**Hand-over after customer visit: welding carriage for flanged shells**

The customer fabricates tanks and ducts. Two welders lay the fillet between shell and flange by hand and grind about half of it. They want a motor-driven MIG/MAG carriage that runs on a flexible rail round the shell and weaves the torch. We expect to sell 300 sets a year, at a middle price.

**The work**
- Mild steel shell, 660 mm outside, 4 mm wall, standing upright on a flange 774 mm across and 18 mm thick. Height with flange: 433 mm.
- Fillet with 9 mm legs, torch at 45 degrees.
- Each seam is laid in three runs, so one setting must cover at least 140 degrees.
- No drilling or welding on the shell.
- The carriage should later run unchanged on rails for shells up to 1,000 mm.

**Performance**
- Travel 50 to 800 mm/min, with the hose dragging at up to 50 N.
- Weave 10 mm wide, once a second.
- Wire within 1 mm of its line over a run.
- Torch and hanging hose: 2 kg. Torch neck: 20 mm.
- For nozzle cleaning the torch must draw back 30 mm upward and 40 mm outward, with the rail left in place.
- The welder adjusts speed and weave during the run.

**Handling**
- One person sets it up. Whole set with torch: 10 kg.
- Welders will pull on it with one hand, about 70 N.
- The carriage, without torch and leads, goes into a locker of 400 x 300 x 300 mm.

**Supply**
- Their 24 V DC, 4 A power box has a four-pole 16 mm round plug: two poles supply, two for the wire feeder's start contact. Draw no more than 50 W.

**Surroundings**
- Spatter, grinding dust and heat from the seam.

The designer's answer:

## What the seam asks of the carriage

The shell stands upright, so the carriage travels level and its weight pulls across the rail. Along the rail the hose's 50 N, dragging at a radius of 636 mm, ask 50 x 636 / 366 = 87 N, and I allow 30 N for rolling and spatter: 117 N.

I estimate the carriage at 7.1 kg. With 2 kg of torch and hose, 89 N hangs on the rail. I take its centre as just under 0.12 m outside the rail, which gives a tipping moment of about 10.5 N m. Over a rail 84 mm wide that is 125 N an edge, or 63 N sideways on each of two rollers. A 70 N pull on a handle, 0.21 m outside the rail, loads a roller most when it goes along the rail: it adds 70 x 210 / 77 / 2 = 95 N. Hose drag of 50 N, 0.27 m outside the rail, twists the carriage and adds 50 x 270 / 77 / 2 = 88 N. With all three at once an upper roller must hold about 250 N sideways.

## Holding a rail on a 4 mm shell

Magnets under each support are the obvious choice. A 4 mm wall carries only part of a strong magnet's flux, though, and nine supports would each need their own. A ratchet strap round the back of the shell needs no magnetic grip. At 500 N it presses the rail's half circle on the shell with about 500 x π = 1,570 N. At a friction of 0.3 that holds 470 N, against about 124 N for the whole set with its hose. Against tipping, one support resists only 500 x 150 / 366 x 0.05 = 10 N m before its feet lift; what its neighbours add has to be worked out.

The rail is two strips of 301 spring steel, 84 x 1.5 mm and 589 mm long, rolled to a radius of 366 mm. One strip would save the joint, but makes a half circle 732 mm across to store. Two dowels in a riser behind the joint carry the strap's pull and keep the slot pitch true. Riveted tongues reach behind the neighbouring strip, so that a roller cannot lift one corner alone.

The rail's inner face stands 35 mm off the shell. This gap takes the rollers' carriers and lets them pass the support blocks.

## Gripping the edges

Four hardened rollers with square grooves run on the rail's edges. The lower pair is fixed to the base and sets the height. The upper pair sits on a carrier that twelve disc springs push down with 285 N. That exceeds the 89 N of weight, so the lower pair keeps 196 N of contact, or 98 N a roller. Hose drag 0.16 m below the rail's middle can shift 50 x 160 / 77 = 104 N from one to the other, enough to unload one and let the carriage tilt: point 4 below. Turning the clamp knob back frees the springs and then lifts the carrier by up to 6.5 mm; the grooves are 2.5 mm deep.

Each roller stands on a swivel. Rollers fixed at one angle would scrub on the flatter rail of a 1,000 mm shell.

## Driving without slip

A friction wheel at a coefficient of 0.15 would need 117 / 0.15 = 780 N of pressure on a thin strip. Two 18-tooth sprockets in slots cut through the strip need far less.

- **Speed:** one sprocket turn moves 18 x 7.854 = 141 mm. 800 mm/min at the seam is 800 x 366 / 330 = 887 mm/min along the rail, and through 19:29 gears asks 9.6 rpm of the worm gear motor.
- **Force:** 117 N along the rail asks 117 x 0.0225 / 0.85 x 19/29 = 2.0 N m. A 10 rpm motor of 3.5 N m has about half its torque left at 8.6 rpm, which pulls 101 N: too little. Under its full torque it drops to about 7.2 rpm. The same motor geared 1.6 times as fast, for 16 rpm, gives 3.5 / 1.6 = 2.2 N m at 7.2 x 1.6 = 11.5 rpm; I order it for 11. That pulls 2.2 x 29/19 / 0.0225 x 0.85 = 127 N.
- **Mesh:** motor, gears and sprockets sit in a cradle on two 10 mm rods. Two springs press it to the rail with about 156 N. At the rated 127 N the teeth push back with 127 x tan 20° = 46 N and stay in. At the motor's current limit it is 92 N or more, where the 10 rpm gearing would reach 147 N; I don't rely on it before involute teeth have been tried in plain slots. Discs as large as the sprockets' pitch circle roll on the rail and set the depth on any radius.

An outer knob lifts the cradle 4 mm. The teeth reach 2.5 mm into the rail, so they come clear and the carriage can be pushed by hand.

## Placing and weaving the torch

A 46 x 24 mm ram slides down out of the housing on two rods, and a dovetail slide under it moves in and out. Hose, torch and weave unit load the ram along the rail with about 14 N x 0.22 m + 6 N x 0.14 m + 11 N x 0.06 m = 4.6 N m; over bushes 72 mm apart that is 64 N. Hose drag weighs more: 50 N, 0.215 m outside the rods, twists the ram with 10.8 N m, which the rods take over their 26 mm spacing with about 410 N each.

For the weave, a third linear slide would put another open guide beside the arc. A swinging shaft can be sealed. It lies 119 mm from the weld root, so 2.5 degrees each way gives 2 x 119 x sin 2.5° = 10.4 mm, and the wire leaves a straight line by only 0.1 mm.

A NEMA 17 stepper drives the shaft through a 50:1 worm. At 0.25 N m and 34% efficiency this gives 4.2 N m. The torch weighs 0.6 kg; the other 1.4 kg is hose, hanging up to 0.23 m out. Together they ask about 6 N x 0.1 m + 14 N x 0.23 m = 3.8 N m. The worm's lead angle of 4.6 degrees locks it when the current is off. A laminate liner in the torch clamp keeps welding current out of the bearings.

## Making 300 a year

Plates, ram and cases are milled from 6061: at this volume casting tools would not pay, and changes stay cheap. Left shell, panel and heat shield are laser-cut sheet, bent where needed. Rollers, gears and sprockets are 16MnCr5, hardened. The support blocks earn a die, because all nine in a set share one extruded section.

Motors, worm set, bearings, rods, knobs, sensors and strap are bought.

## Keeping dust and heat off the electronics

A sheet bulkhead, with a back plate on the drive cradle, separates both boards from gears and rail. The main board stands on the right wall, which also takes the stepper driver's heat through a 20 x 20 mm pad. Eight dials with displays and three switches sit on a slanted side panel. A stainless shield hangs between seam and weave unit.

The four-pole socket is on top. The weave lead leaves by a front socket and loops down to the stepper, with slack for both slides. The limit sensors' leads pass the bulkhead in a grommet. The torch hose hangs free; a hinged clamp on the right wall can take a hose.

As the only stop, the power switch would be a small lever among three on the side panel. A red latching button on top, near the upper handle, is wired in series with it and cuts both drives and the arc. Turning it free starts nothing: the controller waits until the direction and arc switches have both been at off.

## Assembly and service

Roller bar and bottom plate go on the base first, then ram and rods, the finished drive cradle, front, right wall and top. The board is plugged in from the open left side before shell and panel close it. Height slide and weave unit follow underneath, and the clamp bar with the upper rollers comes last. Anvils back the shafts, or the bearings' inner rings, while the two are pressed together, so the balls carry no press force. For service the left shell comes off and gives access to plugs and fuse.

## Check against the brief

- **140 degrees a setting:** met. 164 degrees between end stops, 160 between the sensors that stop the travel.
- **50 to 800 mm/min with 50 N drag:** top speed not shown. At the seam it asks 2.0 N m at 9.6 rpm, and the motor gives 2.2 N m at 11 rpm; that margin rests on my guess of 30 N for rolling and spatter, which has to be measured before release. Even running at 50 mm/min, where the motor's shaft turns at only 0.6 rpm, with involute teeth in plain slots, and the rollers' 150 N side load are to be tested.
- **Weave 10 mm, once a second:** stroke and speed met by calculation. It needs at most 16 degrees a second; the drive gives 30.
- **Wire within 1 mm:** missed as long as nothing shows the strap's pull, point 1 below. At the working pull I estimate 0.6 to 0.9 mm. Hose drag also bends the ram's rods by about 410 x 42.5³ / (3 x 205,000 x 491) = 0.1 mm, which twists the ram and moves the wire by 0.1 x 118 / 13 = 0.9 mm: missed even then, point 5.
- **2 kg payload:** to be tested. It asks 3.8 of the weave drive's 4.2 N m, before seal friction and the swing's acceleration, which have to be added up first.
- **Draw back 30 and 40 mm:** met, 35 and 45 mm.
- **70 N hand pull:** missed by calculation, to be tested after points 2 and 4 below. With the hose dragging too, an upper roller sees 250 N sideways; a quarter of its 625 bearing's static rating is only about 170 N.
- **10 kg set:** missed. My estimate is 11.2 kg.
- **Locker:** met. About 355 x 245 x 220 mm.
- **50 W:** to be measured. The travel motor takes 29 W at its current limit.
- **Shells up to 1,000 mm:** to be tested. The roller bar's end faces are angled for this rail and will meet the end stops on an edge on a flatter one; the stops of larger rails need faces to suit.
- **No drilling or welding:** met; the rail is strapped on.
- **Torch neck 20 mm, at 45 degrees:** met, by the liner's 20 mm bore and the swing arm, drawn at 45 degrees.
- **Power box plug:** met; the socket has four poles, two of them for the start contact.
- **Adjusting during the run:** met, by the panel's dials.
- **Set-up by one person; spatter, dust and heat:** to be tested.
- **Price:** not costed.

Weak spots that stay open:
- From the working position the slides have only 5 mm left toward the weld, so the rail must be set to that height.
- If the carriage jams, the sprockets may climb out of their slots at the motor's current limit. If trials show that they do, this limit must come down or the mesh springs grow.
- Nothing tracks the seam, and the model has no gauge to set the rail parallel to the flange; the 1 mm needs one or the other.

To do next, as the model below has none of it yet; 1, 2, 4 and 5 hold up its release, 3 too unless the customer accepts the weight:
1. The strap has no gauge, and an overtightened strap flattens the rail between supports and moves the wire by more than 1 mm. It must show its pull; tests set the limits.
2. The rollers need bearings with a static rating of at least 4 x 250 = 1,000 N that also take 250 x 0.01 = 2.5 N m of tilt, as the load acts 10 mm off the axle. The rollers grow with them; their room in carrier and roller bar has to be worked out.
3. At least 1.2 kg must come off, first from plates and ratchet, at some cost in stiffness.
4. The disc springs must press with more than 2 x 104 + 89 = 297 N, and more again for the hand pull.
5. The ram's rods must be thicker or stand further apart.

design.py (build123d, millimetres) builds the pieces and their assembly, and ends with product, the parts list, where each made piece names the folder of its shop programs. Its other words: bodies: what moves as one, the first standing still; joins: how the copies of a body hold; joints: a tree, each at 0 in the pose drawn; stops: copies that meet at the end of a range; couples: gears, screws, belts and cables; followers: pushed along until they touch; springs: their two ends; cables: drawn only; order: each copy with the way it comes from, and how far; show: about six seconds of the product at work; stands: false if it is held, hung or bolted down; mounted: what a wall, door or bench holds; yearly: how many are made in a year; spec: the ratings, loads, sizes and flows of such a product; drives: what moves each axis; tools: tool points with their payload. Part 1 of 5:

FILE: design.py
"""Flexible-rail MIG/MAG welding carriage with weave unit, on its two rails round a flanged shell."""

import functools
import math

from build123d import *


X, Y, Z = Vector(1, 0, 0), Vector(0, 1, 0), Vector(0, 0, 1)
UP = Align.CENTER, Align.CENTER, Align.MIN
DOWN = Align.CENTER, Align.CENTER, Align.MAX
PITCH = {2: 0.4, 2.5: 0.45, 3: 0.5, 4: 0.7, 5: 0.8, 6: 1, 8: 1.25}  # metric coarse threads
CLEARANCE = {2: 2.4, 2.5: 2.9, 3: 3.4, 4: 4.5, 5: 5.5}
PRESS, BEARING_PRESS = 0.02, 0.01  # the seats of dowels and of bearings are this much under size
SLIP = 0.04  # what slides into a bore is this much under size
DOWEL_ROOM = 0.03  # the holes that go over a pair of pressed dowels are reamed this much over size
END_PLAY = 0.1  # along a shaft, between its two bearings; shims set it at assembly, to 0.05 either way
KNOB_SHIM, DRIVE_SHIM, WEAVE_SHIM = 1, 0.5, 1  # nominal packs, each made up in steps of 0.1 to suit a feeler gauge
LEAD_IN = 0.4  # chamfer of seats and shaft ends
CORNER = 3.5  # inside corners that a 6 mm mill leaves
HUB_ROOT = 0.8  # radius between a hardened wheel and its hub
POCKET_R = 7  # corners of the lightening pockets

# ---- Workpiece
SHELL_R, SHELL_WALL, SHELL_H = 330, 4, 433
FLANGE_R, FLANGE_T = 387, 18
FLANGE_HOLES, FLANGE_HOLE_R, FLANGE_HOLE_D, FLANGE_HOLE_START = 24, 365, 24, 5
BEAD_LEG, BEAD_FROM, BEAD_TO = 9, -88, 7  # the fillet laid so far, in degrees round the shell

# ---- Rails, spacers and strap
RAIL_Z, RAIL_W, RAIL_T = 302, 84, 1.5  # the strap's pull flattens a span by 0.4 to 0.6
RAIL_R = 366  # to the middle of the strip
RAIL_MODULE = 2.5
SLOT_PITCH = math.pi * RAIL_MODULE
SLOTS, SLOT_L, SLOT_W, SLOT_Z = 75, 12, 3.8, 28
RAIL_L = SLOTS * SLOT_PITCH
RAIL_GAP = 0.1  # each end stops this short of the pitch line
RAIL_JOINT = -math.degrees(39 * SLOT_PITCH / RAIL_R)
POST_D, POST_L, POST_Z = 10, 23.8, 12
SCREW_PAIR = 12  # the end blocks, one of which both rails share, have screws this far to each side
RAIL_HOLE_D = CLEARANCE[4]  # in rails, posts and risers, ISO 273 medium
JOINT_DOWEL_D, JOINT_DOWEL_L, JOINT_DOWEL_SEAT, JOINT_DOWEL_HOLE = 5, 16, 14, 5.1  # one to each rail keeps slot pitch and edges true across the joint
# Behind each edge, a tongue of either rail reaches behind the other, so that neither corner can lift alone; it lies 1 mm clear of teeth and rollers
TONGUE_Z, TONGUE_W, TONGUE_L, TONGUE_LAP, TONGUE_PLAY, TONGUE_CORNER = 35, 7, 20, 4, 0.4, 1
TONGUE_R = RAIL_R - RAIL_T
RIVET_D, RIVET_HOLE, RIVET_HEAD, RIVET_STATIONS = 2, 2.1, 3.5, (SLOT_PITCH, 2 * SLOT_PITCH)  # flush with the rail's face
BLOCK_STEP = 150
BLOCK_STATIONS = [BLOCK_STEP, 2 * BLOCK_STEP, 3 * BLOCK_STEP]  # along a rail, from the joint
END_STATION = RAIL_L - 2 * SCREW_PAIR
RAIL_HOLES = [SCREW_PAIR, *BLOCK_STATIONS, END_STATION - SCREW_PAIR, END_STATION + SCREW_PAIR]
RAIL_EYE = RAIL_HOLES[-1], 0  # the strip hangs by this hole in store
BLOCK_W, BLOCK_T, BLOCK_L = 44, 12, 100
BLOCK_RELIEF_W, BLOCK_RELIEF = 38, 2  # leaves two feet to stand on the curved shell
BLOCK_FOOT_R = math.sqrt(SHELL_R**2 - (BLOCK_RELIEF_W / 2) ** 2)
BLOCK_FACE_R = BLOCK_FOOT_R + BLOCK_T
SCREW_SPLAY = math.degrees(SCREW_PAIR / RAIL_R)
RISER_W, RISER_H = 38, 48  # fills the space between an end block and the rail, and backs the rail's ends up to the teeth
STOP_X, STOP_T, STOP_H, STOP_SCREW_Z = (-6, 10), 14, 24, 6  # end stop behind the rail, about the outer screws' line
STOP_Z = (STOP_H - BLOCK_L) / 2
HOOK_HOLE, HOOK_WAY, HOOK_LEDGE = 16, 14, 27.5  # the hook pulls close under the rail, so that the block doesn't tip
HOOK_WIRE, HOOK_SPREAD, HOOK_REACH = 6, 3.2, 14  # its bar lies on the shell, so many degrees past the end block
STRAP_W, STRAP_T = 48, 1.5  # its 0.9 m stretch about 28 N a mm; two clicks past snug give the working pull of 500 to 750 N
RATCHET_ANGLE, SPOOL_R, SPOOL_D, ROLL_D = 92, 367, 20, 32  # two turns lie on the spool, so a click takes in 8.7 mm
RATCHET_BOLT = -15, 27.5
TAIL_START, TAIL_R, TAIL_TURN, TAIL_END = 8, 26, 165, 45  # the strap's loose end: a straight, a bend and a straight

# ---- Carriage. Its frame has the origin on the base plate's inner face, at the middle of the rail; -y is outward.
BASE_R = 371.5
LEFT, RIGHT, TOP, BOTTOM, FRONT = -92, 74, 84, -66, -177
BASE_T, WALL_T, SHEET_T, LID_T, LIP = 10, 6, 2, 8, 1.5
KINK_Y, SLANT = -77, 21  # where the panel side turns in, and by how much
FLOOR_Z, SPIGOT_H, FLOOR_T, SKIN_T, RIM = BOTTOM + LID_T, 2, 3.5, 3.5, 8  # inner faces
INNER_LEFT, INNER_RIGHT, INNER_FRONT = LEFT + SHEET_T, RIGHT - WALL_T, FRONT + WALL_T
FRONT_LEFT = -51.7  # left edge of the front plate, which the shell closes on
WALL_TOP = TOP - LIP
RIM_Z = 79.5  # height of the screws that go into the top plate's rim
BAR_T, BAR_Y = 10, 30
BAR_Z = TOP - BAR_T
SLANT_L = (KINK_Y - FRONT) / math.cos(math.radians(SLANT))
PANEL = Plane((LEFT, KINK_Y, 0), x_dir=(math.sin(math.radians(SLANT)), -math.cos(math.radians(SLANT)), 0), z_dir=(-math.cos(math.radians(SLANT)), -math.sin(math.radians(SLANT)), 0))
SHEET_BEND_R, SHELL_NOTCH_PLAY = 2, 0.2
# The bulkhead shuts the boards off from gears, ram and rail; it stands in grooves of the top and bottom plates
BULKHEAD_Y, BULKHEAD_T, BULKHEAD_PLAY, GROOVE_W, GROOVE_DEPTH, RIB_W = -65, 1.2, 0.3, 1.5, 2, 6
GROOVE_Y = BULKHEAD_Y - GROOVE_W / 2, BULKHEAD_Y + GROOVE_W / 2
RIB_Y = BULKHEAD_Y - RIB_W / 2, BULKHEAD_Y + RIB_W / 2
GROMMET_AT, GROMMET = (26, 58), (8, 12, 16, 2)  # bore, hole, flange, its thickness

# Guide rollers. Each swivels about an upright barrel, and so runs square to a rail of any radius from 320 up, and to one that an overtight strap has drawn flat between its posts.
ROLLER_D, ROLLER_W, ROLLER_ROOT_D, ROLLER_FLANK_D, ROLLER_LIP_D = 25, 10, 20, 22.4, 13.5
ROLLER_ROOT_W, ROLLER_Z = RAIL_T + 0.15, (RAIL_W + ROLLER_ROOT_D) / 2
ROLLER_CLIP = 16.8, 1.1  # groove for a circlip DIN 472
ROLLER_BACK_D, ROLLER_TAPER = 18, 1  # the back falls away to the rim, which so clears the carrier at full toe
BEARING_W, ROLLER_SPACER, ROLLER_SPACER_D = 5, 8, 8
SWIVEL_X, SWIVEL_D, SWIVEL_L, SWIVEL_FLAT, SWIVEL_WINDOW, SWIVEL_WINDOW_SHIFT = 37, 10, 16, 3.5, 9.5, 0.6
SWIVEL_R = RAIL_R - SWIVEL_FLAT - ROLLER_SPACER - BEARING_W / 2
SWIVEL_Y, ROLLER_TOE = BASE_R - math.sqrt(SWIVEL_R**2 - SWIVEL_X**2), math.degrees(math.asin(SWIVEL_X / SWIVEL_R))
CARRIER_X, CARRIER_Y, CARRIER_Z = 57, (14.5, 28.5), (44, 64)
CARRIER_NOSE, CARRIER_RELIEF = [(14, 12), (22, CARRIER_Y[0])], [(28, CARRIER_Y[1]), (20, 26)]  # its middle is set out, clear of the rail's blocks
ROLLER_BAR_FOOT, ROLLER_BAR_SEAT = 21, 12
ROLLER_BAR_SCREWS, ROLLER_BAR_DOWELS = ([(side * x, 0, -ROLLER_Z) for side in (-1, 1)] for x in (8, 16.5))
PADS, PAD_D, PAD_H, PAD_SHANK = [(x, 0, -34) for x in (-38, 38)], 8, 5.9, (5, 6)  # they rest on the rail while the clamp is open, so that the lower grooves find its edge

# Ends of the travel: a limit sensor finds the end stop 13 mm before the roller bar's buffer face meets it
BUFFER_ANGLE = 8.3
LIMIT_X, LIMIT_Y, LIMIT_W, LIMIT_H, LIMIT_GAP, LIMIT_SPOT_Y = 58, (3, 30), 10, 6, 1, 26.5
LIMIT_LEAD_D, LIMIT_LEAD_HOLE = 2, 4
SHELF_Z = -BLOCK_L / 2 - LIMIT_GAP - LIMIT_H
LIMIT_SCREW_Y = 6.5, 13.5
LIMIT_SCREWS = [(x, y, SHELF_Z + LIMIT_H) for x in (-LIMIT_X, LIMIT_X) for y in LIMIT_SCREW_Y]
LIMIT_LEADS = [(x, 0, SHELF_Z + LIMIT_H / 2) for x in (-LIMIT_X, LIMIT_X)]

# Rail clamp. Turned clockwise until its knob lands on the bar, the screw pushes the carrier down through disc springs
CLAMP_Y, CLAMP_M, CLAMP_OPEN = 19, 8, 6.5
CARRIER_NOTCH = 16, 9.5  # takes the springs
DISCS, DISC_T, DISC_FREE, DISC_FITTED, DISC_SHIM = 12, 0.5, 0.85, 0.6, 1  # the closed clamp presses with 285 N
CLAMP_STACK, CLAMP_SLACK = DISCS * DISC_FITTED + 2 * DISC_SHIM, DISCS * (DISC_FREE - DISC_FITTED)
CLAMP_SEAT_Z = CARRIER_Z[1] - CARRIER_NOTCH[1]
CLAMP_THREAD, CLAMP_L, CLAMP_PIN_L = TOP - CLAMP_SEAT_Z - CLAMP_STACK, 47, 12
GUIDE_X, GUIDE_Y, GUIDE_D, GUIDE_L, GUIDE_PILOT, GUIDE_THREAD = 50, 20, 8, 34, 3, 10
CLAMP_STOP_AT = -27, 15

# Travel drive
SPROCKET_TEETH, SPROCKET_W, SPROCKET_HUB_D, SPROCKET_HUB, SPROCKET_BACKLASH = 18, 5, 18, 4, 0.5
GEAR_MODULE, GEAR_TEETH, GEAR_W, PINION_TEETH, PINION_W, GEAR_BACKLASH = 1.25, 29, 8, 19, 10, 0.06
PINION_HUB_D, PINION_HUB, PINION_Z = 12, 3.3, -23
CRADLE_X, CRADLE_INNER_X, CRADLE_Y, CRADLE_Z, WEB_T, CRADLE_BACK_T = 39, 23, (-92, -29), 36, 4, 1
SHAFT_D, SHAFT_COLLAR_D, SHAFT_END = 10, 13, CRADLE_Z + BEARING_W
SHAFT_Y = BASE_R - (RAIL_R + RAIL_T / 2 + RAIL_MODULE * SPROCKET_TEETH / 2)
MOTOR_Y = SHAFT_Y - GEAR_MODULE * (GEAR_TEETH + PINION_TEETH) / 2
SPROCKET_IN = SLOT_Z - SPROCKET_W / 2 - SPROCKET_HUB  # the hubs' inner faces
GEAR_TOP = -SPROCKET_IN + GEAR_W
DEPTH_D, DEPTH_Z, DEPTH_RIM, LAND_D = RAIL_MODULE * SPROCKET_TEETH, SLOT_Z + SPROCKET_W / 2 + DRIVE_SHIM, (1.5, 4.5), 12.8  # discs that roll on the rail and set the depth of mesh
DEPTH_L = CRADLE_Z - DEPTH_Z - END_PLAY / 2
KEYS = {10: (3, 1.8, 1.4), 8: (2, 1.2, 1)}  # DIN 6885: width, depth in the shaft, depth in the hub
DRIVE_KEYS = [(26, 8), (-22, 16)]  # middle and length
PINION_KEY_L = 12
MOTOR_Z, MOTOR_SHAFT_D, MOTOR_OUT, MOTOR_PILOT, MOTOR_CAN, MOTOR_SINK = -8.5, 8, 33, 13, (31.5, 16.5), (8.5, 1.5)  # the can's diameter and height over the face
MOTOR_BOX_H, MOTOR_BACK = 33, 15  # the shaft's second end stands so far out of the gearbox's back, where an anvil reaches it through the upper cheek
MOTOR_HOLES = [(x, MOTOR_Y + y) for x in (-15, 15) for y in (13, -35)]
CHEEK_T, CHEEK_NOSE_R = 8, 13
ROD_D, ROD_PLAY, BUSH_D, BUSH_L = 10, 0.02, 12, 15
LIFT_ROD_X, LIFT_ROD_Z, LIFT_ROD_L, LIFT_ROD_SEAT = 31, 6, 170, 6
CHEEK_SCREWS = [(x, y) for x in (-LIFT_ROD_X, LIFT_ROD_X) for y in (-37, -63)]
CHEEK_DOWELS = [(x, -50) for x in (-LIFT_ROD_X, LIFT_ROD_X)]
CRADLE_BACK_SCREWS = [(x, CRADLE_Y[0] - CRADLE_BACK_T, 26) for x in (-LIFT_ROD_X, LIFT_ROD_X)]
# The lift nut floats on two shoulder screws. Wound in, it presses the cradle on the rail through springs; wound out, it takes up its slack and lifts the cradle by their heads.
LIFT_OUT, LIFT_SLACK, LIFT_Z, LIFT_NUT_T, LIFT_NUT_SCREW_Z, THIN_NUT = 4, 3, -36, 8, -29, 4
SHOULDER_D, SHOULDER_L, SHOULDER_M, SHOULDER_THREAD = 8, 30, 6, 11  # ISO 7379
LIFT_NUT_SCREWS = [(x, CRADLE_Y[0], LIFT_NUT_SCREW_Z) for x in (-LIFT_ROD_X, LIFT_ROD_X)]
LIFT_NUT_Y = CRADLE_Y[0] - SHOULDER_L + LIFT_SLACK + LIFT_NUT_T
SPRING_WIRE, SPRING_OUTER, SPRING_COILS, SPRING_FREE, SPRING_FITTED = 1.5, 12, 6, 28.5, CRADLE_Y[0] - CRADLE_BACK_T - LIFT_NUT_Y  # 78 N each
WINDOW_X, WINDOW_WAIST_X, WINDOW_Z, WINDOW_WAIST_Z = 26.5, 12, CRADLE_Z + CHEEK_T + 1, (-9, 20)

# Cross slide
CROSS_X, CROSS_Y, CROSS_DOWN, CROSS_UP = -64, -52, 5, 35
RAM_W, RAM_Y, RAM_Z, RAM_CHAMFER = 46, (-62, -38), (-176, -46), 2.5
CROSS_ROD_X, CROSS_ROD_L, CROSS_ROD_TOP = 13, 220, 80
RAM_BUSH_DEPTH, RAM_BUSH_DRILL, RAM_ROD_CLEAR, RAM_SCREW_BORE = 87, 11.7, 10.6, (9, 70)
BARREL_D, BARREL_Z, BARREL_HALF, BARREL_SLOT = 12, -57, CROSS_Y - RAM_Y[0], 1.5
RAM_DRAG_Z, RAM_SPARE_Z = -104, (-149, -169)
RAM_FOOT_Y, RAM_FOOT_X, RAM_DOWEL_X = -42.5, 11, 18.5
RAM_STOP_Z = BOTTOM + FLOOR_T + CROSS_DOWN + 2.75  # this screw's head lands on the bottom plate
ROD_BLOCK_T = 12
ROD_BLOCK_Z = RAM_Z[1] + CROSS_UP
SHIELD_T, SHIELD_Y, SHIELD_RIGHT, SHIELD_Z, SHIELD_FLANGE = 2, 16, 40, (-245, -137), (-56, -174)
SHIELD_STEP, SHIELD_CORNER = 9, 5
SHIELD_SCREWS = [(CROSS_X - RAM_W / 2 - SHIELD_T, -44, z) for z in (-144, -165)]

# Height slide
SLIDE_H, SLIDE_Y, SLIDE_SPARE_Y = 18, (-86, -1), -79
SLIDE_Z = RAM_Z[0] - SLIDE_H / 2  # its screw's axis
SLIDE_UNDER = RAM_Z[0] - SLIDE_H
DOVETAIL_MOUTH, DOVETAIL_H, DOVETAIL_ANGLE, DOVETAIL_PLAY = 30, 5, 60, 0.03
GIB_W, GIB_BACK, GIB_EDGE, GIB_SCREW_Z, GIB_STEP = 2, 0.25, 0.1, 2.7, 17  # two screws always stand behind the saddle
GIB_SCREWS = [(CROSS_X - RAM_W / 2, sum(SLIDE_Y) / 2 + k * GIB_STEP, SLIDE_UNDER + GIB_SCREW_Z) for k in range(-2, 3)]
NUT_WAY_W, NUT_WAY_H = 12.6, 15.6
END_PLATE_W, END_PLATE_T = 48, 6
END_PLATE_SCREWS = [(x, z) for x in (-20, 20) for z in (-1.5, 5.5)]
HEIGHT_IN, HEIGHT_OUT, HEIGHT_SLEEVE = 5, 45, 10
SADDLE_Y, SADDLE_T, SADDLE_GAP, LUG_W, LUG_L, LUG_SET = (-40, -6), 6.3, 0.3, 12, 15, 2
SADDLE_UNDER = SLIDE_UNDER - SADDLE_T
SADDLE_SCREWS = [(CROSS_X + x, y) for x in (-9, 9) for y in (-22, -34)]
BRACKET_LEFT, BRACKET_X, BRACKET_Y, BRACKET_LEG_T = -80, (-39, -20), (-56, -16), 8
BRACKET_UNDER, BRACKET_OVER, BRACKET_PINCH_Z, SLIT = 18, 23, 17, 1.5

# Weave unit. Its frame lies on the output shaft, in the worm's plane
WEAVE = Vector(-2, -38, -200)
WEAVE_SWING = 15
WORM_MODULE, WHEEL_TEETH, WORM_D, WORM_HALF, WORM_BACKLASH = 0.8, 50, 10, 7, 0.03  # a stock set for 25 mm centres; its lead angle of 4.6 degrees locks itself
WORM_LEAD, WHEEL_D = math.pi * WORM_MODULE, WORM_MODULE * WHEEL_TEETH
WORM_Y = (WHEEL_D + WORM_D) / 2
WORM_HUB_D, WORM_END, WORM_PIN_Z, WORM_PIN_L, WORM_SHAFT_D, WORM_SHAFT_TOP, WORM_FLAT, WORM_SHIM = 7.6, 14, 10.5, 8, 5, 25, (0.5, 5), 0.2
WHEEL_W, WHEEL_RIM_D, WHEEL_HUB_D, WHEEL_HUB_Z = 7, 42.4, 16, -7
CASE_W, CASE_HALF, CASE_TOP, CASE_BORE, CASE_FLOOR, WORM_ROOM = 35, 25, 28, 44, -9, 16.01
CASE_SPIGOT_D, CASE_SPIGOT_L, CASE_DOWEL = 24, 19, (-13, -13)
ANVIL_WAY = 12  # behind each of the case's two deep bearings, so that an anvil backs the inner ring as the shaft is pressed in
CORE_PLUG_D, CORE_PLUG_H, CORE_PLUG_T, CORE_PLUG_SUNK = ANVIL_WAY + 0.1, 3.5, 0.8, 0.5  # pressed in with sealant, they shut these ways against grease and dirt
CASE_STEP, CASE_STEP_Z, CASE_STEP_R = 0.8, 10, 8  # the upper front is set back
COVER_T, COVER_SPIGOT, COVER_BOSS_D, COVER_BOSS, COVER_SCREW = 3, 6, 26, 3.5, 20
COVER_INNER = CASE_W / 2 - COVER_SPIGOT
# One flank of the vane's notch lies under the sensor at mid-swing, so the sensor tells the side and homes within a fraction of a degree
VANE_D, VANE_RIM, VANE_NOTCH, VANE_NOTCH_FLOOR, VANE_CORNER = 36, (6, COVER_INNER - END_PLAY - WEAVE_SHIM), 54, 9, 2.5
STOP_PIN_R, STOP_PIN_D, STOP_PIN_L, STOP_PIN_SEAT = 14, 4, 12, 7  # the notch's flanks meet the pin at 19 degrees
STEPPER_W, STEPPER_L, STEPPER_HOLES, STEPPER_TAP, STEPPER_PILOT, STEPPER_SHAFT = 42.3, 40, 31, 4.5, (22, 2), (5, 24)  # NEMA 17
MOUNT_H, MOUNT_W, MOUNT_FLANGE, MOUNT_WAIST, MOUNT_BORE, MOUNT_SCREW_SEAT = 27, 42, 4, 23, 13, -1
MOUNT_SCREWS = [(x, 2) for x in (-12.5, 12.5)]
COUPLING_D, COUPLING_L, COUPLING_TONGUE, COUPLING_Z = 12, 5, (3, 2), 28  # Oldham: each hub and the disc are so long
SENSOR_X, SENSOR_Z, SENSOR_L, SENSOR_PITCH = sum(VANE_RIM) / 2, VANE_D / 2 + 0.5, 24, 0.5
BEARINGS = {"625": (5, 8.5, 16), "688": (8, 10.6, 16), "6800": (10, 12.9, 19)}  # bore, inner ring, outside
SEAT = {name: outside - BEARING_PRESS for name, (_, _, outside) in BEARINGS.items()}
WEAVE_SHAFT_END, WEAVE_END_THREAD, WEAVE_KEY, ARM_BORE = 40.1, 8, (1.5, 16), 8

# Torch holder. Its frame lies on the weave shaft, z along the torch, away from the weld
TORCH_TILT, TORCH_RANGE = 45, (-105, 110)
ARM_X, ARM_HALF, ARM_EAR, ARM_TOP, ARM_PINCH_Z, ARM_SLIT_Z = (26, 38), 19, 10, 16, 10, -11
TORCH_X, HOLDER_Z, HOLDER_T, HOLDER_BORE, HOLDER_END, HOLDER_EAR, HOLDER_PINCH_X, HOLDER_SCREW_Y = 54, -17, 18, 26, 80, 9, 73, 14
NECK_D, LINER_FLANGE = 20, (30, 2)
TORCH_STICK = 84  # from the clamp's middle to the nozzle's mouth
TORCH_BEND_AT, GRIP_YAW, GRIP_RISE, GRIP_FROM, GRIP_L = 27, 31, 17, 23, 113
GUARD_YAW, GUARD_RISE, SLEEVE_L, SPRING_L = 15, -7, 30, 68
GUARD_RIBS, GUARD_COLLAR, GUARD_SPINE = 7, 8, 90  # the spine covers so many degrees
GRIP_SCREWS, GRIP_SCREW_R = (18, 84), 11.5  # along the grip, sunk in its top

# Lead screws: thread, length below the shoulder, length of the thread, wall and sleeve that the journal passes, collar's diameter and length
# Wound right out, the lift nut and the saddle land on their screws' collars
SPINDLES = {"cross": (8, 149, 58, LID_T, 8, 91), "lift": (8, 69, 22.5, WALL_T, 10, 44), "height": (6, 61, 57.5, END_PLATE_T + HEIGHT_SLEEVE, 8, 2)}
JOURNAL_D, KNOB_DEPTH, KNOB_PIN_Z, KNOB_PIN_D = 5.96, 11, 5, 2
CLAMP_PIN_Z = CARRIER_Z[0] - CLAMP_SLACK - KNOB_PIN_D / 2  # once the springs are free, this pin lifts the carrier
FLANGED_BUSH = 6, 8, 12, 1, 4  # bore, outside, flange, its thickness, length
KNOB_D, KNOB_H, KNOB_HUB_D, KNOB_HUB_H = 32, 23, 14, 11  # star knob after DIN 6336
KNOB_NECK_D, KNOB_NECK_Z = 18, 6.5

# Handles, rating plate, sockets
HANDLE_X, HANDLE_HALF, HANDLE_H, HANDLE_OUT, HANDLE_KNEE, HANDLE_BAR_HALF, HANDLE_GAP_HALF, HANDLE_BAR = 9, 55, 17, 33, 14, 42, 41, 5
HANDLE_Z = TOP - HANDLE_H / 2, FLOOR_Z + HANDLE_H / 2
HANDLE_FOOT, HANDLE_SCREW_X, HANDLE_WELL_D = 8, 48, 6
HANDLE_POCKET_X, HANDLE_POCKET_W, HANDLE_POCKET_R = 43, 6.4, 2.2  # two in each slanted end, with a rib between them
HANDLE_SCREW_Z = RIM_Z - HANDLE_Z[0]
RATING_AT, RATING_SIZE, RATING_T, RATING_EDGE = (26.5, 12), (41, 66), 0.8, 3.5
SUPPLY_AT, WEAVE_SOCKET_AT, SOCKET_FLANGE, SOCKET_FLANGE_T, SOCKET_SCREW_R = (28, -84), (-22, 41.5), 27, 2, 11
SUPPLY_LEAD_D, WEAVE_LEAD_D, SLEEVE_RATIO = 6, 4, 2.5
PLUG_EAR, PLUG_EAR_T, PLUG_SCREW_HEAD = 1.2, 4.4, (3, 1.2)  # the plugs' cable clamp
PLUG_KEY_D, PLUG_KEYWAY_D = 1.6, 1.8  # the half-round key that clocks a GX plug in its socket
CAP_AT, CAP_D, CAP_H, TETHER_T = (35, -21), 19, 7, 1  # from the supply socket
STOP_BUTTON_AT, STOP_BUTTON_DEPTH, STOP_BUTTON_NUT = (-20, -134), 28, (16, 19, 3)  # through the top plate's skin, near the upper handle

# Control panel, in its own plane: along the slant from the kink, and up
PANEL_T, PANEL_U, PANEL_V = 1.5, (1.5, 107), (-52, 83.5)
OVERLAY_T = 0.5  # clear film that closes the displays' windows
PANEL_FACE = PANEL_T + OVERLAY_T
OPENING_U, OPENING_V = (7, 102.5), (-43, 76)
PANEL_SCREW_U, PANEL_SCREW_LOW = (6, 98.5), -48
CLINCH_HOLE = 4.2  # for the nuts of the lower screws
COLUMNS = 34, 64, 94
POTS = [*((u, v) for v in (53.5, 9) for u in COLUMNS), (54, -27), (74, -27)]
SHORT_DISPLAYS = [*((u, 68) for u in COLUMNS), (COLUMNS[0], 28), (COLUMNS[0], -27)]
LONG_DISPLAYS = [(COLUMNS[1], 28), (COLUMNS[2], 28), (COLUMNS[2], -27)]
DISPLAY_H, DISPLAY_L = 14, (15, 22.5)
TOGGLES = [(15, 62 - 46 * k) for k in range(3)]
TOGGLE_PIVOT, TOGGLE_THROW, TOGGLE_NUT = 4, 13, (12, 14, 3)
BOOT_FLATS, BOOT_BASE, BOOT_D, BOOT_H, BOOT_MOUTH, BOOT_WALL = 16, 4, 15, 10, 8, 0.8
POT_H, POT_LUG_U, POT_LUG, BOARD_T = 6.8, 4.8, (1.8, 1.1), 1.6
PANEL_BOARD_U, PANEL_BOARD_V, PANEL_BOARD_CORNER = (25, 102), (-42, 75.6), 3
PANEL_PLUGS = {"link": (49, 40), "direction": (31, 17), "arc": (30, -15)}  # on its back
# The main board's plugs and fuse face the free room above the drive, which the open left side gives on to
MAIN_PLUGS = {"supply": (-18, 34), "power": (-1, 34), "panel": (14, 34), "weave": (32, 34), "stop": (23, 22), "motor": (44, 14), "left limit": (-36, 34), "right limit": (-36, 25)}
MAIN_BOARD, MAIN_BOARD_AT, MAIN_BOARD_EDGE, MAIN_BOARD_CORNER, STANDOFF_L, PLUG_H = (102, 84), (-118.5, 28), 4, 2, 6, 17
DRIVER_AT, GAP_PAD_W = (25, 6), 20  # the stepper's driver sheds its 2 W through vias and a gap pad into the right wall

# Hose clamp on the right wall
HOSE_Z, HOSE_H, HOSE_SLOT, HOSE_PIN_D = 55, 26, 9, 5
HOSE_FACE, HOSE_OUTER_Y, HOSE_NOTCH_Y, HOSE_NOTCH_R = 93, -138, -118.5, 9
HOSE_NOTCH_X, JAW_OPEN = 96.5, 31  # the shut jaw takes a hose of 10.5; open by this angle, its notch and the block's make one bore of 18
HOSE_HINGE, HOSE_PIVOT, HOSE_KNUCKLE_R, HOSE_NOSE_R = (99, -132.5), (84, -103.5), 5.5, 9
HOSE_SLOT_Y, JAW_L, JAW_FORK, JAW_THROAT = -110, 34, 12, 8
JAW_SEAT, JAW_SEAT_D = (-1.5, -27.5), 15  # flat, sunk seat that keeps the knob from walking off the fork
HOSE_BOLT_ANGLE, HOSE_BOLT_L, HOSE_KNOB_SEAT = 75, 40, 21.5  # the knob is tapped through, so the bolt cannot bottom in it

# Screws of the housing, by the point where the head seats
RIGHT_TO_BASE = [(RIGHT, -BASE_T / 2, z) for z in (-35, 53)]
RIGHT_TO_FRONT = [(RIGHT, FRONT + WALL_T / 2, z) for z in (-35, 53)]
RIGHT_TO_TOP = [(RIGHT, y, RIM_Z) for y in (-40, -150)]
LEFT_TO_BASE = [(LEFT, -BASE_T / 2, z) for z in (-35, 53)]
LEFT_TO_TOP = [(LEFT, -30, RIM_Z)]
SHELL_SCREW_Z, SHELL_RIM = -61, 9.5
LEFT_TO_BOTTOM, SLANT_TO_BOTTOM = [(LEFT, -25, SHELL_SCREW_Z)], [(u, SHELL_SCREW_Z) for u in (15, 90)]
BOTTOM_TO_BASE = [(x, -BASE_T / 2, BOTTOM) for x in (-75, -30, 45)]
BOTTOM_TO_RIGHT = [(RIGHT - WALL_T / 2, y, BOTTOM) for y in (-60, -130)]
BOTTOM_TO_FRONT = [(x, FRONT + WALL_T / 2, BOTTOM) for x in (-22, 40)]
BAR_SCREWS = [(x, -4.5, TOP) for x in (-64, -35, 30)]
GUIDE_SCREWS = [(x, GUIDE_Y, TOP) for x in (-GUIDE_X, GUIDE_X)]
ROD_BLOCK_SCREWS = [(CROSS_X + x, 0, ROD_BLOCK_Z + ROD_BLOCK_T / 2) for x in (-14, 14)]
HANDLE_SCREWS = [(HANDLE_X + x, FRONT - HANDLE_FOOT, z + dz) for z in HANDLE_Z for dz in (HANDLE_SCREW_Z, -HANDLE_SCREW_Z) for x in (-HANDLE_SCREW_X, HANDLE_SCREW_X)]
RATING_HOLES = [(sx * (RATING_SIZE[0] / 2 - RATING_EDGE), sy * (RATING_SIZE[1] / 2 - RATING_EDGE)) for sx in (-1, 1) for sy in (-1, 1)]
SOCKET_HOLES = [(SOCKET_SCREW_R * math.sin(math.radians(a)), SOCKET_SCREW_R * math.cos(math.radians(a))) for a in (0, 120, 240)]
PANEL_SCREWS = [(u, v) for v in (RIM_Z, PANEL_SCREW_LOW) for u in PANEL_SCREW_U]
BOARD_HOLES = [(sx * (MAIN_BOARD[0] / 2 - MAIN_BOARD_EDGE), sy * (MAIN_BOARD[1] / 2 - MAIN_BOARD_EDGE)) for sx in (-1, 1) for sy in (-1, 1)]
BOARD_PLANE = Plane((INNER_RIGHT - STANDOFF_L, *MAIN_BOARD_AT), x_dir=-Y, z_dir=-X)
HOSE_SCREWS = [(INNER_RIGHT, HOSE_HINGE[1] + 1, HOSE_Z + z) for z in (-7, 7)]


# ---------------------------------------------------------------- features that many pieces share
def seats(points, way, under=0):
    """A place at each point, or so far under it, with z pointing out of the face."""
    return [Plane(Vector(p) - way * under, z_dir=way).location for p in points]


def bore(points, way, d, depth, under=0, lead=0):
    with Locations(*seats(points, way, under)):
        Cylinder(d / 2, depth, align=DOWN, mode=Mode.SUBTRACT)
        if lead:
            Cone(d / 2, d / 2 + lead, lead, align=DOWN, mode=Mode.SUBTRACT)


def tapped(points, way, m, depth, under=0):
    """Blind thread; the tap drill goes 2.5 pitches further."""
    bore(points, way, m, depth, under)
    bore(points, way, round((m - PITCH[m]) * 20 + 0.01) / 20, depth + 2.5 * PITCH[m], under)


def countersunk(points, way, m, depth):
    bore(points, way, CLEARANCE[m], depth, lead=1.12 * m - CLEARANCE[m] / 2)


def box(xs, ys, zs, mode=Mode.ADD):
    with Locations((sum(xs) / 2, sum(ys) / 2, sum(zs) / 2)):
        Box(abs(xs[1] - xs[0]), abs(ys[1] - ys[0]), abs(zs[1] - zs[0]), mode=mode)


def span(us, vs, radius=0, mode=Mode.ADD):
    """A rectangle between these bounds, in a sketch."""
    with Locations((sum(us) / 2, sum(vs) / 2)):
        size = abs(us[1] - us[0]), abs(vs[1] - vs[0])
        RectangleRounded(*size, radius, mode=mode) if radius else Rectangle(*size, mode=mode)


def outline(points, mode=Mode.ADD):
    area = sum(a[0] * b[1] - a[1] * b[0] for a, b in zip(points, [*points[1:], points[0]]))
    Polygon(*(points if area > 0 else points[::-1]), align=None, mode=mode)


def both_sides(half):
    """The points of an outline's right half, and their mirror image."""
    return half + [(-x, y) for x, y in half[::-1]]


def near(shapes, points):
    return [min(shapes, key=lambda s: (s.center() - Vector(p)).length) for p in points]


def turned(profile):
    """The section of a round piece, from (radius, z) points."""
    with BuildSketch(Plane.XZ) as section:
        outline(profile)
    return section.sketch


def at_y(y):
    """A sketch plane across y: its x is x, its y is z, and it extrudes outward, to -y."""
    return Plane.XZ.offset(-y)


def on_panel(spots, h=0):
    return [PANEL.from_local_coords((u, v, h)) for u, v in spots]


def heading(yaw, rise):
    yaw, rise = math.radians(yaw), math.radians(rise)
    return Vector(math.sin(yaw) * math.cos(rise), -math.cos(yaw) * math.cos(rise), math.sin(rise))


def gear_face(module, teeth, backlash):
    """Involute teeth of 20 degrees with rounded roots; the first stands on +x."""
    pitch, pressure = module * teeth / 2, math.radians(20)
    base, tip, root = pitch * math.cos(pressure), pitch + module, pitch - 1.25 * module
    start = max(base, root + 0.4 * module)
    involute = lambda r: math.tan(a := math.acos(min(base / r, 1))) - a
    half = lambda r: (math.pi * module / 2 - backlash) / (2 * pitch) + involute(pitch) - involute(r)
    polar = lambda r, a: Vector(r * math.cos(a), r * math.sin(a))
    radii = [start + (tip - start) * (k / 4) ** 1.4 for k in range(5)]
    step, edges = 2 * math.pi / teeth, []
    foot = min(half(start) + 0.3 * module / root, 0.46 * step)
    for a in (k * step for k in range(teeth)):
        for side in (-1, 1):
            edges.append(Edge.make_spline([polar(r, a + side * half(r)) for r in radii]))
            edges.append(Edge.make_three_point_arc(polar(start, a + side * half(start)), polar(root + 0.25 * (start - root), a + side * (0.7 * half(start) + 0.3 * foot)), polar(root, a + side * foot)))
        edges.append(Edge.make_three_point_arc(polar(tip, a - half(tip)), polar(tip, a), polar(tip, a + half(tip))))
        edges.append(Edge.make_three_point_arc(polar(root, a + foot), polar(root, a + step / 2), polar(root, a + step - foot)))
    face = Face(Wire(edges))
    return face if face.normal_at().Z > 0 else -face


def keyed_bore(d, z0, z1):
    bore([(0, 0, z1)], Z, d, z1 - z0, lead=LEAD_IN)
    bore([(0, 0, z0)], -Z, d, 1, lead=LEAD_IN)
    width, _, deep = KEYS[d]
    box((0, d / 2 + deep), (-width / 2, width / 2), (z0, z1), Mode.SUBTRACT)


def keyway(d, z, length):
    """The sketch of a keyway's floor on the +x side of a shaft."""
    width, deep, _ = KEYS[d]
    with BuildSketch(Plane.YZ.offset(d / 2 - deep)) as floor:
        with Locations((0, z)):
            SlotOverall(length, width, rotation=90)
    return floor.sketch


# ---------------------------------------------------------------- rails and spacers
def round_shell(length, radius=RAIL_R):
    """The turn about the shell's axis for a length along the rail."""
    return Rot(0, 0, math.degrees(length / radius))


def rail_face(stations, heights):
    """Place and outward direction of points on a rail's outer face."""
    ways = [heading(math.degrees(s / RAIL_R), 0) for s in stations]
    return [(way * (RAIL_R + RAIL_T / 2) + Z * z, way) for way in ways for z in heights]


def make_rail():
    """Hard strip, drawn as it lies round the shell, from its joint end."""
    sweep_angle = math.degrees((RAIL_L - 2 * RAIL_GAP) / RAIL_R)
    across = Plane((0, -RAIL_R, 0), x_dir=X, z_dir=-Y).location
    with BuildPart() as rail:
        with BuildSketch(Plane.YZ.rotated((0, 0, math.degrees(RAIL_GAP / RAIL_R)))):
            with Locations((-RAIL_R, 0)):
                Rectangle(RAIL_T, RAIL_W)
        revolve(axis=Axis.Z, revolution_arc=sweep_angle)
        with BuildSketch(*[round_shell((k + 0.5) * SLOT_PITCH) * across for k in range(SLOTS)]):
            with Locations((0, -SLOT_Z), (0, SLOT_Z)):
                SlotOverall(SLOT_L, SLOT_W, rotation=90)
        with BuildSketch(*[round_shell(s) * across for s in RAIL_HOLES]):
            with Locations((0, -POST_Z), (0, POST_Z)):
                Circle(RAIL_HOLE_D / 2)
        with BuildSketch(round_shell(RAIL_EYE[0]) * across):
            Circle(RAIL_HOLE_D / 2)
        with BuildSketch(round_shell(SCREW_PAIR) * across):
            Circle(JOINT_DOWEL_HOLE / 2)
        extrude(amount=RAIL_T, both=True, mode=Mode.SUBTRACT)
        for mouth, way in rail_face(RIVET_STATIONS, (-TONGUE_Z, TONGUE_Z)):
            with Locations(*seats([mouth], way)):
                CounterSinkHole(RIVET_HOLE / 2, RIVET_HEAD / 2, 2 * RAIL_T, counter_sink_angle=90)
    return rail.part


def tongue_face():
    """x runs along the rail from the joint; the finger takes one half of the width and leaves the other to its mate."""
    w, root, side = TONGUE_W / 2, TONGUE_LAP + TONGUE_PLAY, TONGUE_PLAY / 2
    with BuildSketch() as face:
        outline([(TONGUE_L, -w), (TONGUE_L, w), (-TONGUE_LAP, w), (-TONGUE_LAP, side), (root, side), (root, -w)])
        fillet(face.vertices(), TONGUE_CORNER)
    return face.sketch


def make_rail_tongue():
    """Cut from the rail's strip, and curved to lie on its back."""
    with BuildPart() as tongue:
        extrude(at_y(-TONGUE_R) * tongue_face(), amount=RAIL_T, both=True)
        Cylinder(TONGUE_R + RAIL_T / 2, RAIL_W, mode=Mode.INTERSECT)
        Cylinder(TONGUE_R - RAIL_T / 2, RAIL_W, mode=Mode.SUBTRACT)
        for mouth, way in rail_face(RIVET_STATIONS, [0]):
            bore([mouth], way, RIVET_HOLE, 3 * RAIL_T)
    return tongue.part


def facets(height, width):
    """Half of a face so high over a block's feet: three facets that stand square to the screws."""
    splay = math.radians(SCREW_SPLAY)
    flat = (BLOCK_FOOT_R + height) * math.tan(splay / 2)
    return [(width / 2, (width / 2 - flat) * math.tan(splay) - height), (flat, -height)]


def block_section():
    """One extruded section for all blocks, with two feet."""
    half = [(BLOCK_RELIEF_W / 2, -BLOCK_RELIEF), (BLOCK_RELIEF_W / 2, 0), (BLOCK_W / 2, 0), *facets(BLOCK_T, BLOCK_W)]
    return both_sides(half)


def block_threads(splays, heights=(-POST_Z, POST_Z)):
    """Mouth and outward direction of each thread."""
    return [(heading(a, 0) * BLOCK_FACE_R + Vector(0, BLOCK_FOOT_R, z), heading(a, 0)) for a in splays for z in heights]


def spacer_block(threads):
    with BuildPart() as block:
        with BuildSketch():
            outline(block_section())
        extrude(amount=BLOCK_L / 2, both=True)
        for mouth, way in threads:
            bore([mouth], way, 4, BLOCK_T, under=-0.5)
    return block.part


def make_middle_block():
    return spacer_block(block_threads([0]))


def make_end_block():
    """It takes an end stop on either side."""
    return spacer_block(block_threads([-SCREW_SPLAY, SCREW_SPLAY], (-POST_Z, POST_Z, STOP_Z - STOP_SCREW_Z, STOP_Z + STOP_SCREW_Z)))


STOP_SCREWS = [(0, -STOP_T, z) for z in (-STOP_SCREW_Z, STOP_SCREW_Z)]


def make_end_stop():
    """Steel, for the limit sensors to find; y = 0 lies on the end block."""
    with BuildPart() as stop:
        box(STOP_X, (-STOP_T, 0), (-STOP_H / 2, STOP_H / 2))
        countersunk(STOP_SCREWS, -Y, 4, STOP_T)
    return stop.part


RISER_FACE = BLOCK_T + POST_L
JOINT_DOWELS = [(x, -RISER_FACE, 0) for x in (-SCREW_PAIR, SCREW_PAIR)]


def riser_body():
    """In the end block's frame."""
    half = facets(BLOCK_T, RISER_W)[::-1] + facets(RISER_FACE, RISER_W)
    with BuildPart() as body:
        with BuildSketch():
            outline(both_sides(half))
        extrude(amount=RISER_H / 2, both=True)
        for mouth, way in block_threads([-SCREW_SPLAY, SCREW_SPLAY]):
            bore([mouth], way, RAIL_HOLE_D, POST_L + 2, under=-POST_L - 1)
    return body.part


def make_riser():
    """The strap's hook lies in its way, captive under the rail."""
    with BuildPart() as riser:
        add(riser_body())
        box((-RISER_W / 2, RISER_W / 2), (-RISER_FACE, -HOOK_LEDGE), (-HOOK_WAY / 2, HOOK_WAY / 2), Mode.SUBTRACT)
        bore([(0, -RISER_FACE, 0)], -Y, HOOK_HOLE, RISER_FACE)
    return riser.part


def make_joint_riser():
    """Its two dowels locate the rails, and carry the strap's pull from one to the other."""
    with BuildPart() as riser:
        add(riser_body())
        bore(JOINT_DOWELS, -Y, JOINT_DOWEL_D - PRESS, JOINT_DOWEL_SEAT, lead=2 * LEAD_IN)
    return riser.part


def make_spacer_post():
    with BuildPart() as post:
        Cylinder(POST_D / 2, POST_L, align=UP)
        bore([(0, 0, POST_L)], Z, RAIL_HOLE_D, POST_L)
    return post.part

# ---------------------------------------------------------------- base, rail clamp and rollers
LIFT_RODS = [(x, LIFT_ROD_Z) for x in (-LIFT_ROD_X, LIFT_ROD_X)]
CROSS_RODS = [(CROSS_X + x, CROSS_Y) for x in (-CROSS_ROD_X, CROSS_ROD_X)]


def make_base_plate():
    with BuildPart() as base:
        box((INNER_LEFT, INNER_RIGHT), (-BASE_T, 0), (FLOOR_Z, BAR_Z))
        with BuildSketch(at_y(0)) as window:  # sprockets and gear reach through it
            span((-WINDOW_X, WINDOW_X), (WINDOW_WAIST_Z[1], WINDOW_Z))
            span((-WINDOW_X, WINDOW_X), (-WINDOW_Z, WINDOW_WAIST_Z[0]))
            span((-WINDOW_WAIST_X, WINDOW_WAIST_X), WINDOW_WAIST_Z)
            fillet(window.vertices(), CORNER)
        extrude(amount=BASE_T, mode=Mode.SUBTRACT)
        with BuildSketch(at_y(-SKIN_T)):  # lightening pockets
            span((-78, -42), (8, 58), POCKET_R)
            span((-78, -46), (-44, -18), POCKET_R)
            span((43, 58), (-42, 58), POCKET_R)
        extrude(amount=BASE_T, mode=Mode.SUBTRACT)
        bore([(x, -BASE_T, z) for x, z in LIFT_RODS], -Y, ROD_D, LIFT_ROD_SEAT, lead=LEAD_IN)
        bore(ROLLER_BAR_SCREWS, Y, 5, BASE_T)
        bore(ROLLER_BAR_DOWELS, Y, 4 - PRESS, BASE_T)
        bore(PADS, Y, PAD_SHANK[0] - PRESS, BASE_T)
        bore(LIMIT_LEADS, Y, LIMIT_LEAD_HOLE, BASE_T)
        countersunk(ROD_BLOCK_SCREWS, Y, 4, BASE_T)
        tapped(BAR_SCREWS, Z, 4, 11, under=BAR_T)
        tapped(BOTTOM_TO_BASE, -Z, 3, 9, under=LID_T)
        tapped(RIGHT_TO_BASE, X, 3, 7, under=WALL_T)
        tapped(LEFT_TO_BASE, -X, 3, 7, under=SHEET_T)
    return base.part


def make_clamp_bar():
    with BuildPart() as bar:
        box((LEFT, RIGHT), (-BASE_T, BAR_Y), (BAR_Z, TOP))
        countersunk(BAR_SCREWS + GUIDE_SCREWS, Z, 4, BAR_T)
        bore([(x, y, BAR_Z) for x, y, _ in GUIDE_SCREWS], -Z, GUIDE_D, GUIDE_PILOT, lead=LEAD_IN)
        bore([(0, CLAMP_Y, TOP)], Z, CLAMP_M, BAR_T)
        bore([(*CLAMP_STOP_AT, TOP)], Z, 4, BAR_T)
    return bar.part


def swivel_seats(z):
    """Two blind bores from the face toward the rail, each with a window for its roller's axle; z is the rollers' height."""
    side = math.copysign(1, z)
    bore([(x, SWIVEL_Y, side * CARRIER_Z[0]) for x in (-SWIVEL_X, SWIVEL_X)], -Z * side, SWIVEL_D, SWIVEL_L, lead=LEAD_IN)
    bore([(k * (SWIVEL_X + SWIVEL_WINDOW_SHIFT), CARRIER_Y[0], z) for k in (-1, 1)], -Y, SWIVEL_WINDOW, SWIVEL_Y - CARRIER_Y[0])


def make_roller_carrier():
    height = CARRIER_Z[1] - CARRIER_Z[0]
    ends = [(CARRIER_X, y) for y in CARRIER_Y]
    with BuildPart() as carrier:
        with BuildSketch(Plane.XY.offset(CARRIER_Z[0])) as bar:
            outline(both_sides(CARRIER_NOSE + ends + CARRIER_RELIEF))
            fillet(near(bar.vertices(), both_sides(CARRIER_NOSE + CARRIER_RELIEF)), POCKET_R)
            chamfer(near(bar.vertices(), both_sides(ends)), 1.5)
        extrude(amount=height)
        bore([(x, GUIDE_Y, CARRIER_Z[1]) for x in (-GUIDE_X, GUIDE_X)], Z, GUIDE_D, height, lead=LEAD_IN)
        box((-CARRIER_NOTCH[0] / 2, CARRIER_NOTCH[0] / 2), (0, BAR_Y), (CLAMP_SEAT_Z, CARRIER_Z[1]), Mode.SUBTRACT)
        bore([(0, CLAMP_Y, CARRIER_Z[1])], Z, 6.2, height)
        swivel_seats(ROLLER_Z)
    return carrier.part


def buffer_x(y):
    """The roller bar's end face, which lands flat on the end stop."""
    angle = math.radians(BUFFER_ANGLE)
    return (BASE_R - y) * math.tan(angle) + STOP_X[0] / math.cos(angle)


def make_roller_bar():
    """Carries the lower rollers behind the rail, and a limit sensor on a shelf at each end."""
    shelf, back = (LIMIT_X - LIMIT_W / 2, LIMIT_X + LIMIT_W / 2), CARRIER_RELIEF[1][1]
    bay = [(ROLLER_BAR_FOOT, CARRIER_Y[0]), (shelf[0], CARRIER_Y[0])]
    half = [(ROLLER_BAR_FOOT, 0), *bay, (shelf[0], LIMIT_Y[0]), (shelf[1], LIMIT_Y[0]), (shelf[1], CARRIER_Y[1]), *CARRIER_RELIEF]
    screws = [(x, back, z) for x, _, z in ROLLER_BAR_SCREWS]
    with BuildPart() as bar:
        with BuildSketch(Plane.XY.offset(-CARRIER_Z[1])) as section:
            outline(both_sides(half))
            fillet(near(section.vertices(), both_sides(bay)), CORNER)
            fillet(near(section.vertices(), both_sides(CARRIER_RELIEF)), POCKET_R)
        extrude(amount=CARRIER_Z[1] - CARRIER_Z[0])
        with BuildSketch(Plane.XY.offset(SHELF_Z)):
            for side in (-1, 1):
                outline([(side * x, y) for x, y in ((buffer_x(0), 0), (shelf[1], 0), (shelf[1], BAR_Y), (buffer_x(BAR_Y), BAR_Y))])
        extrude(amount=-SHELF_Z, mode=Mode.SUBTRACT)
        swivel_seats(-ROLLER_Z)
        bore(screws, Y, 9, back - ROLLER_BAR_SEAT)
        bore(screws, Y, CLEARANCE[5], back)
        bore(ROLLER_BAR_DOWELS, -Y, 4 + DOWEL_ROOM, 6.5, lead=LEAD_IN)
        bore(LIMIT_SCREWS, Z, 3, CARRIER_Z[1] + SHELF_Z, under=LIMIT_H)
    return bar.part


def make_roller_swivel():
    """A barrel about z; the roller's spacer stands on its flat, along +x."""
    with BuildPart() as swivel:
        Cylinder((SWIVEL_D - SLIP) / 2, SWIVEL_L)
        chamfer(swivel.edges().filter_by(GeomType.CIRCLE), LEAD_IN)
        box((SWIVEL_FLAT, SWIVEL_D), (-SWIVEL_D, SWIVEL_D), (-SWIVEL_WINDOW / 2, SWIVEL_WINDOW / 2), Mode.SUBTRACT)
        bore([(SWIVEL_FLAT, 0, 0)], X, 5, SWIVEL_D)
    return swivel.part


PAD_PROFILE = [(0, PAD_H), (PAD_D / 2 - LEAD_IN, PAD_H), (PAD_D / 2, PAD_H - LEAD_IN), (PAD_D / 2, 0), (PAD_SHANK[0] / 2, 0), (PAD_SHANK[0] / 2, LEAD_IN - PAD_SHANK[1]), (PAD_SHANK[0] / 2 - LEAD_IN, -PAD_SHANK[1]), (0, -PAD_SHANK[1])]


def make_rail_pad():
    with BuildPart() as pad:
        revolve(turned(PAD_PROFILE), Axis.Z)
    return pad.part


def make_guide_post():
    with BuildPart() as post:
        Cylinder((GUIDE_D - SLIP) / 2, GUIDE_L, align=DOWN)
        chamfer(post.edges().filter_by(GeomType.CIRCLE), LEAD_IN)
        tapped([(0, 0, 0)], Z, 4, GUIDE_THREAD)
    return post.part


def roller_groove():
    """The rail's edge rolls on a flat root, between square flanks that open at 45 degrees: (radius, z) from rim to rim."""
    w = ROLLER_ROOT_W / 2
    side = [(ROLLER_ROOT_D / 2, w), (ROLLER_FLANK_D / 2, w), (ROLLER_D / 2, w + (ROLLER_D - ROLLER_FLANK_D) / 2)]
    return [(r, -z) for r, z in side[::-1]] + side


def roller_profile():
    r, w, c = ROLLER_D / 2, ROLLER_W / 2, LEAD_IN
    return [(0, -w), (ROLLER_BACK_D / 2, -w), (r, ROLLER_TAPER - w), *roller_groove(), (r, w - c), (r - c, w), (0, w)]


def make_roller():
    w = ROLLER_W / 2
    with BuildPart() as roller:
        revolve(turned(roller_profile()), Axis.Z)
        bore([(0, 0, -w)], -Z, SEAT["625"], w + BEARING_W / 2, lead=LEAD_IN)
        bore([(0, 0, -w)], -Z, ROLLER_LIP_D, ROLLER_W)
        bore([(0, 0, -BEARING_W / 2)], Z, *ROLLER_CLIP)
    return roller.part


def spindle_sizes(name):
    """Thread, length below the shoulder, length of the thread, length of the journal."""
    m, length, thread, wall = SPINDLES[name][:4]
    return m, length, thread, wall + 2 * FLANGED_BUSH[3] + END_PLAY + KNOB_SHIM + KNOB_DEPTH


def spindle_profile(name):
    m, length, thread, journal = spindle_sizes(name)
    body, collar = SPINDLES[name][4:]
    j, b, tip = JOURNAL_D / 2, body / 2, 0.7 * PITCH[m]
    relief = [(b, -collar), (m / 2 - tip, -collar), (m / 2 - tip, thread - length), (m / 2, thread - length)] if m < body else []
    return [(0, journal), (j - LEAD_IN, journal), (j, journal - LEAD_IN), (j, 0), (b, 0), *relief, (m / 2, tip - length), (m / 2 - tip, -length), (0, -length)]


def spindle(name):
    """A lead screw: z = 0 is the shoulder that bears on the inner bush; the knob is pinned on the journal, over shims that suit the wall as rolled."""
    with BuildPart() as screw:
        revolve(turned(spindle_profile(name)), Axis.Z)
        bore([(JOURNAL_D / 2, 0, spindle_sizes(name)[3] - KNOB_DEPTH + KNOB_PIN_Z)], X, KNOB_PIN_D, JOURNAL_D)
    return screw.part


def clamp_profile():
    j, r = JOURNAL_D / 2, CLAMP_M / 2
    return [(0, KNOB_DEPTH), (j - LEAD_IN, KNOB_DEPTH), (j, KNOB_DEPTH - LEAD_IN), (j, 0), (r, j - r), (r, -CLAMP_THREAD), (j, -CLAMP_THREAD), (j, LEAD_IN - CLAMP_L), (j - LEAD_IN, -CLAMP_L), (0, -CLAMP_L)]


def make_clamp_screw():
    """z = 0 lies under the knob. The thread runs in the clamp bar; its lower end presses the springs, which sit on the stem."""
    with BuildPart() as screw:
        revolve(turned(clamp_profile()), Axis.Z)
        bore([(JOURNAL_D / 2, 0, z) for z in (KNOB_PIN_Z, CLAMP_PIN_Z - TOP)], X, KNOB_PIN_D, JOURNAL_D)
    return screw.part


def make_cross_screw():
    return spindle("cross")


def make_lift_screw():
    return spindle("lift")


def make_height_screw():
    return spindle("height")
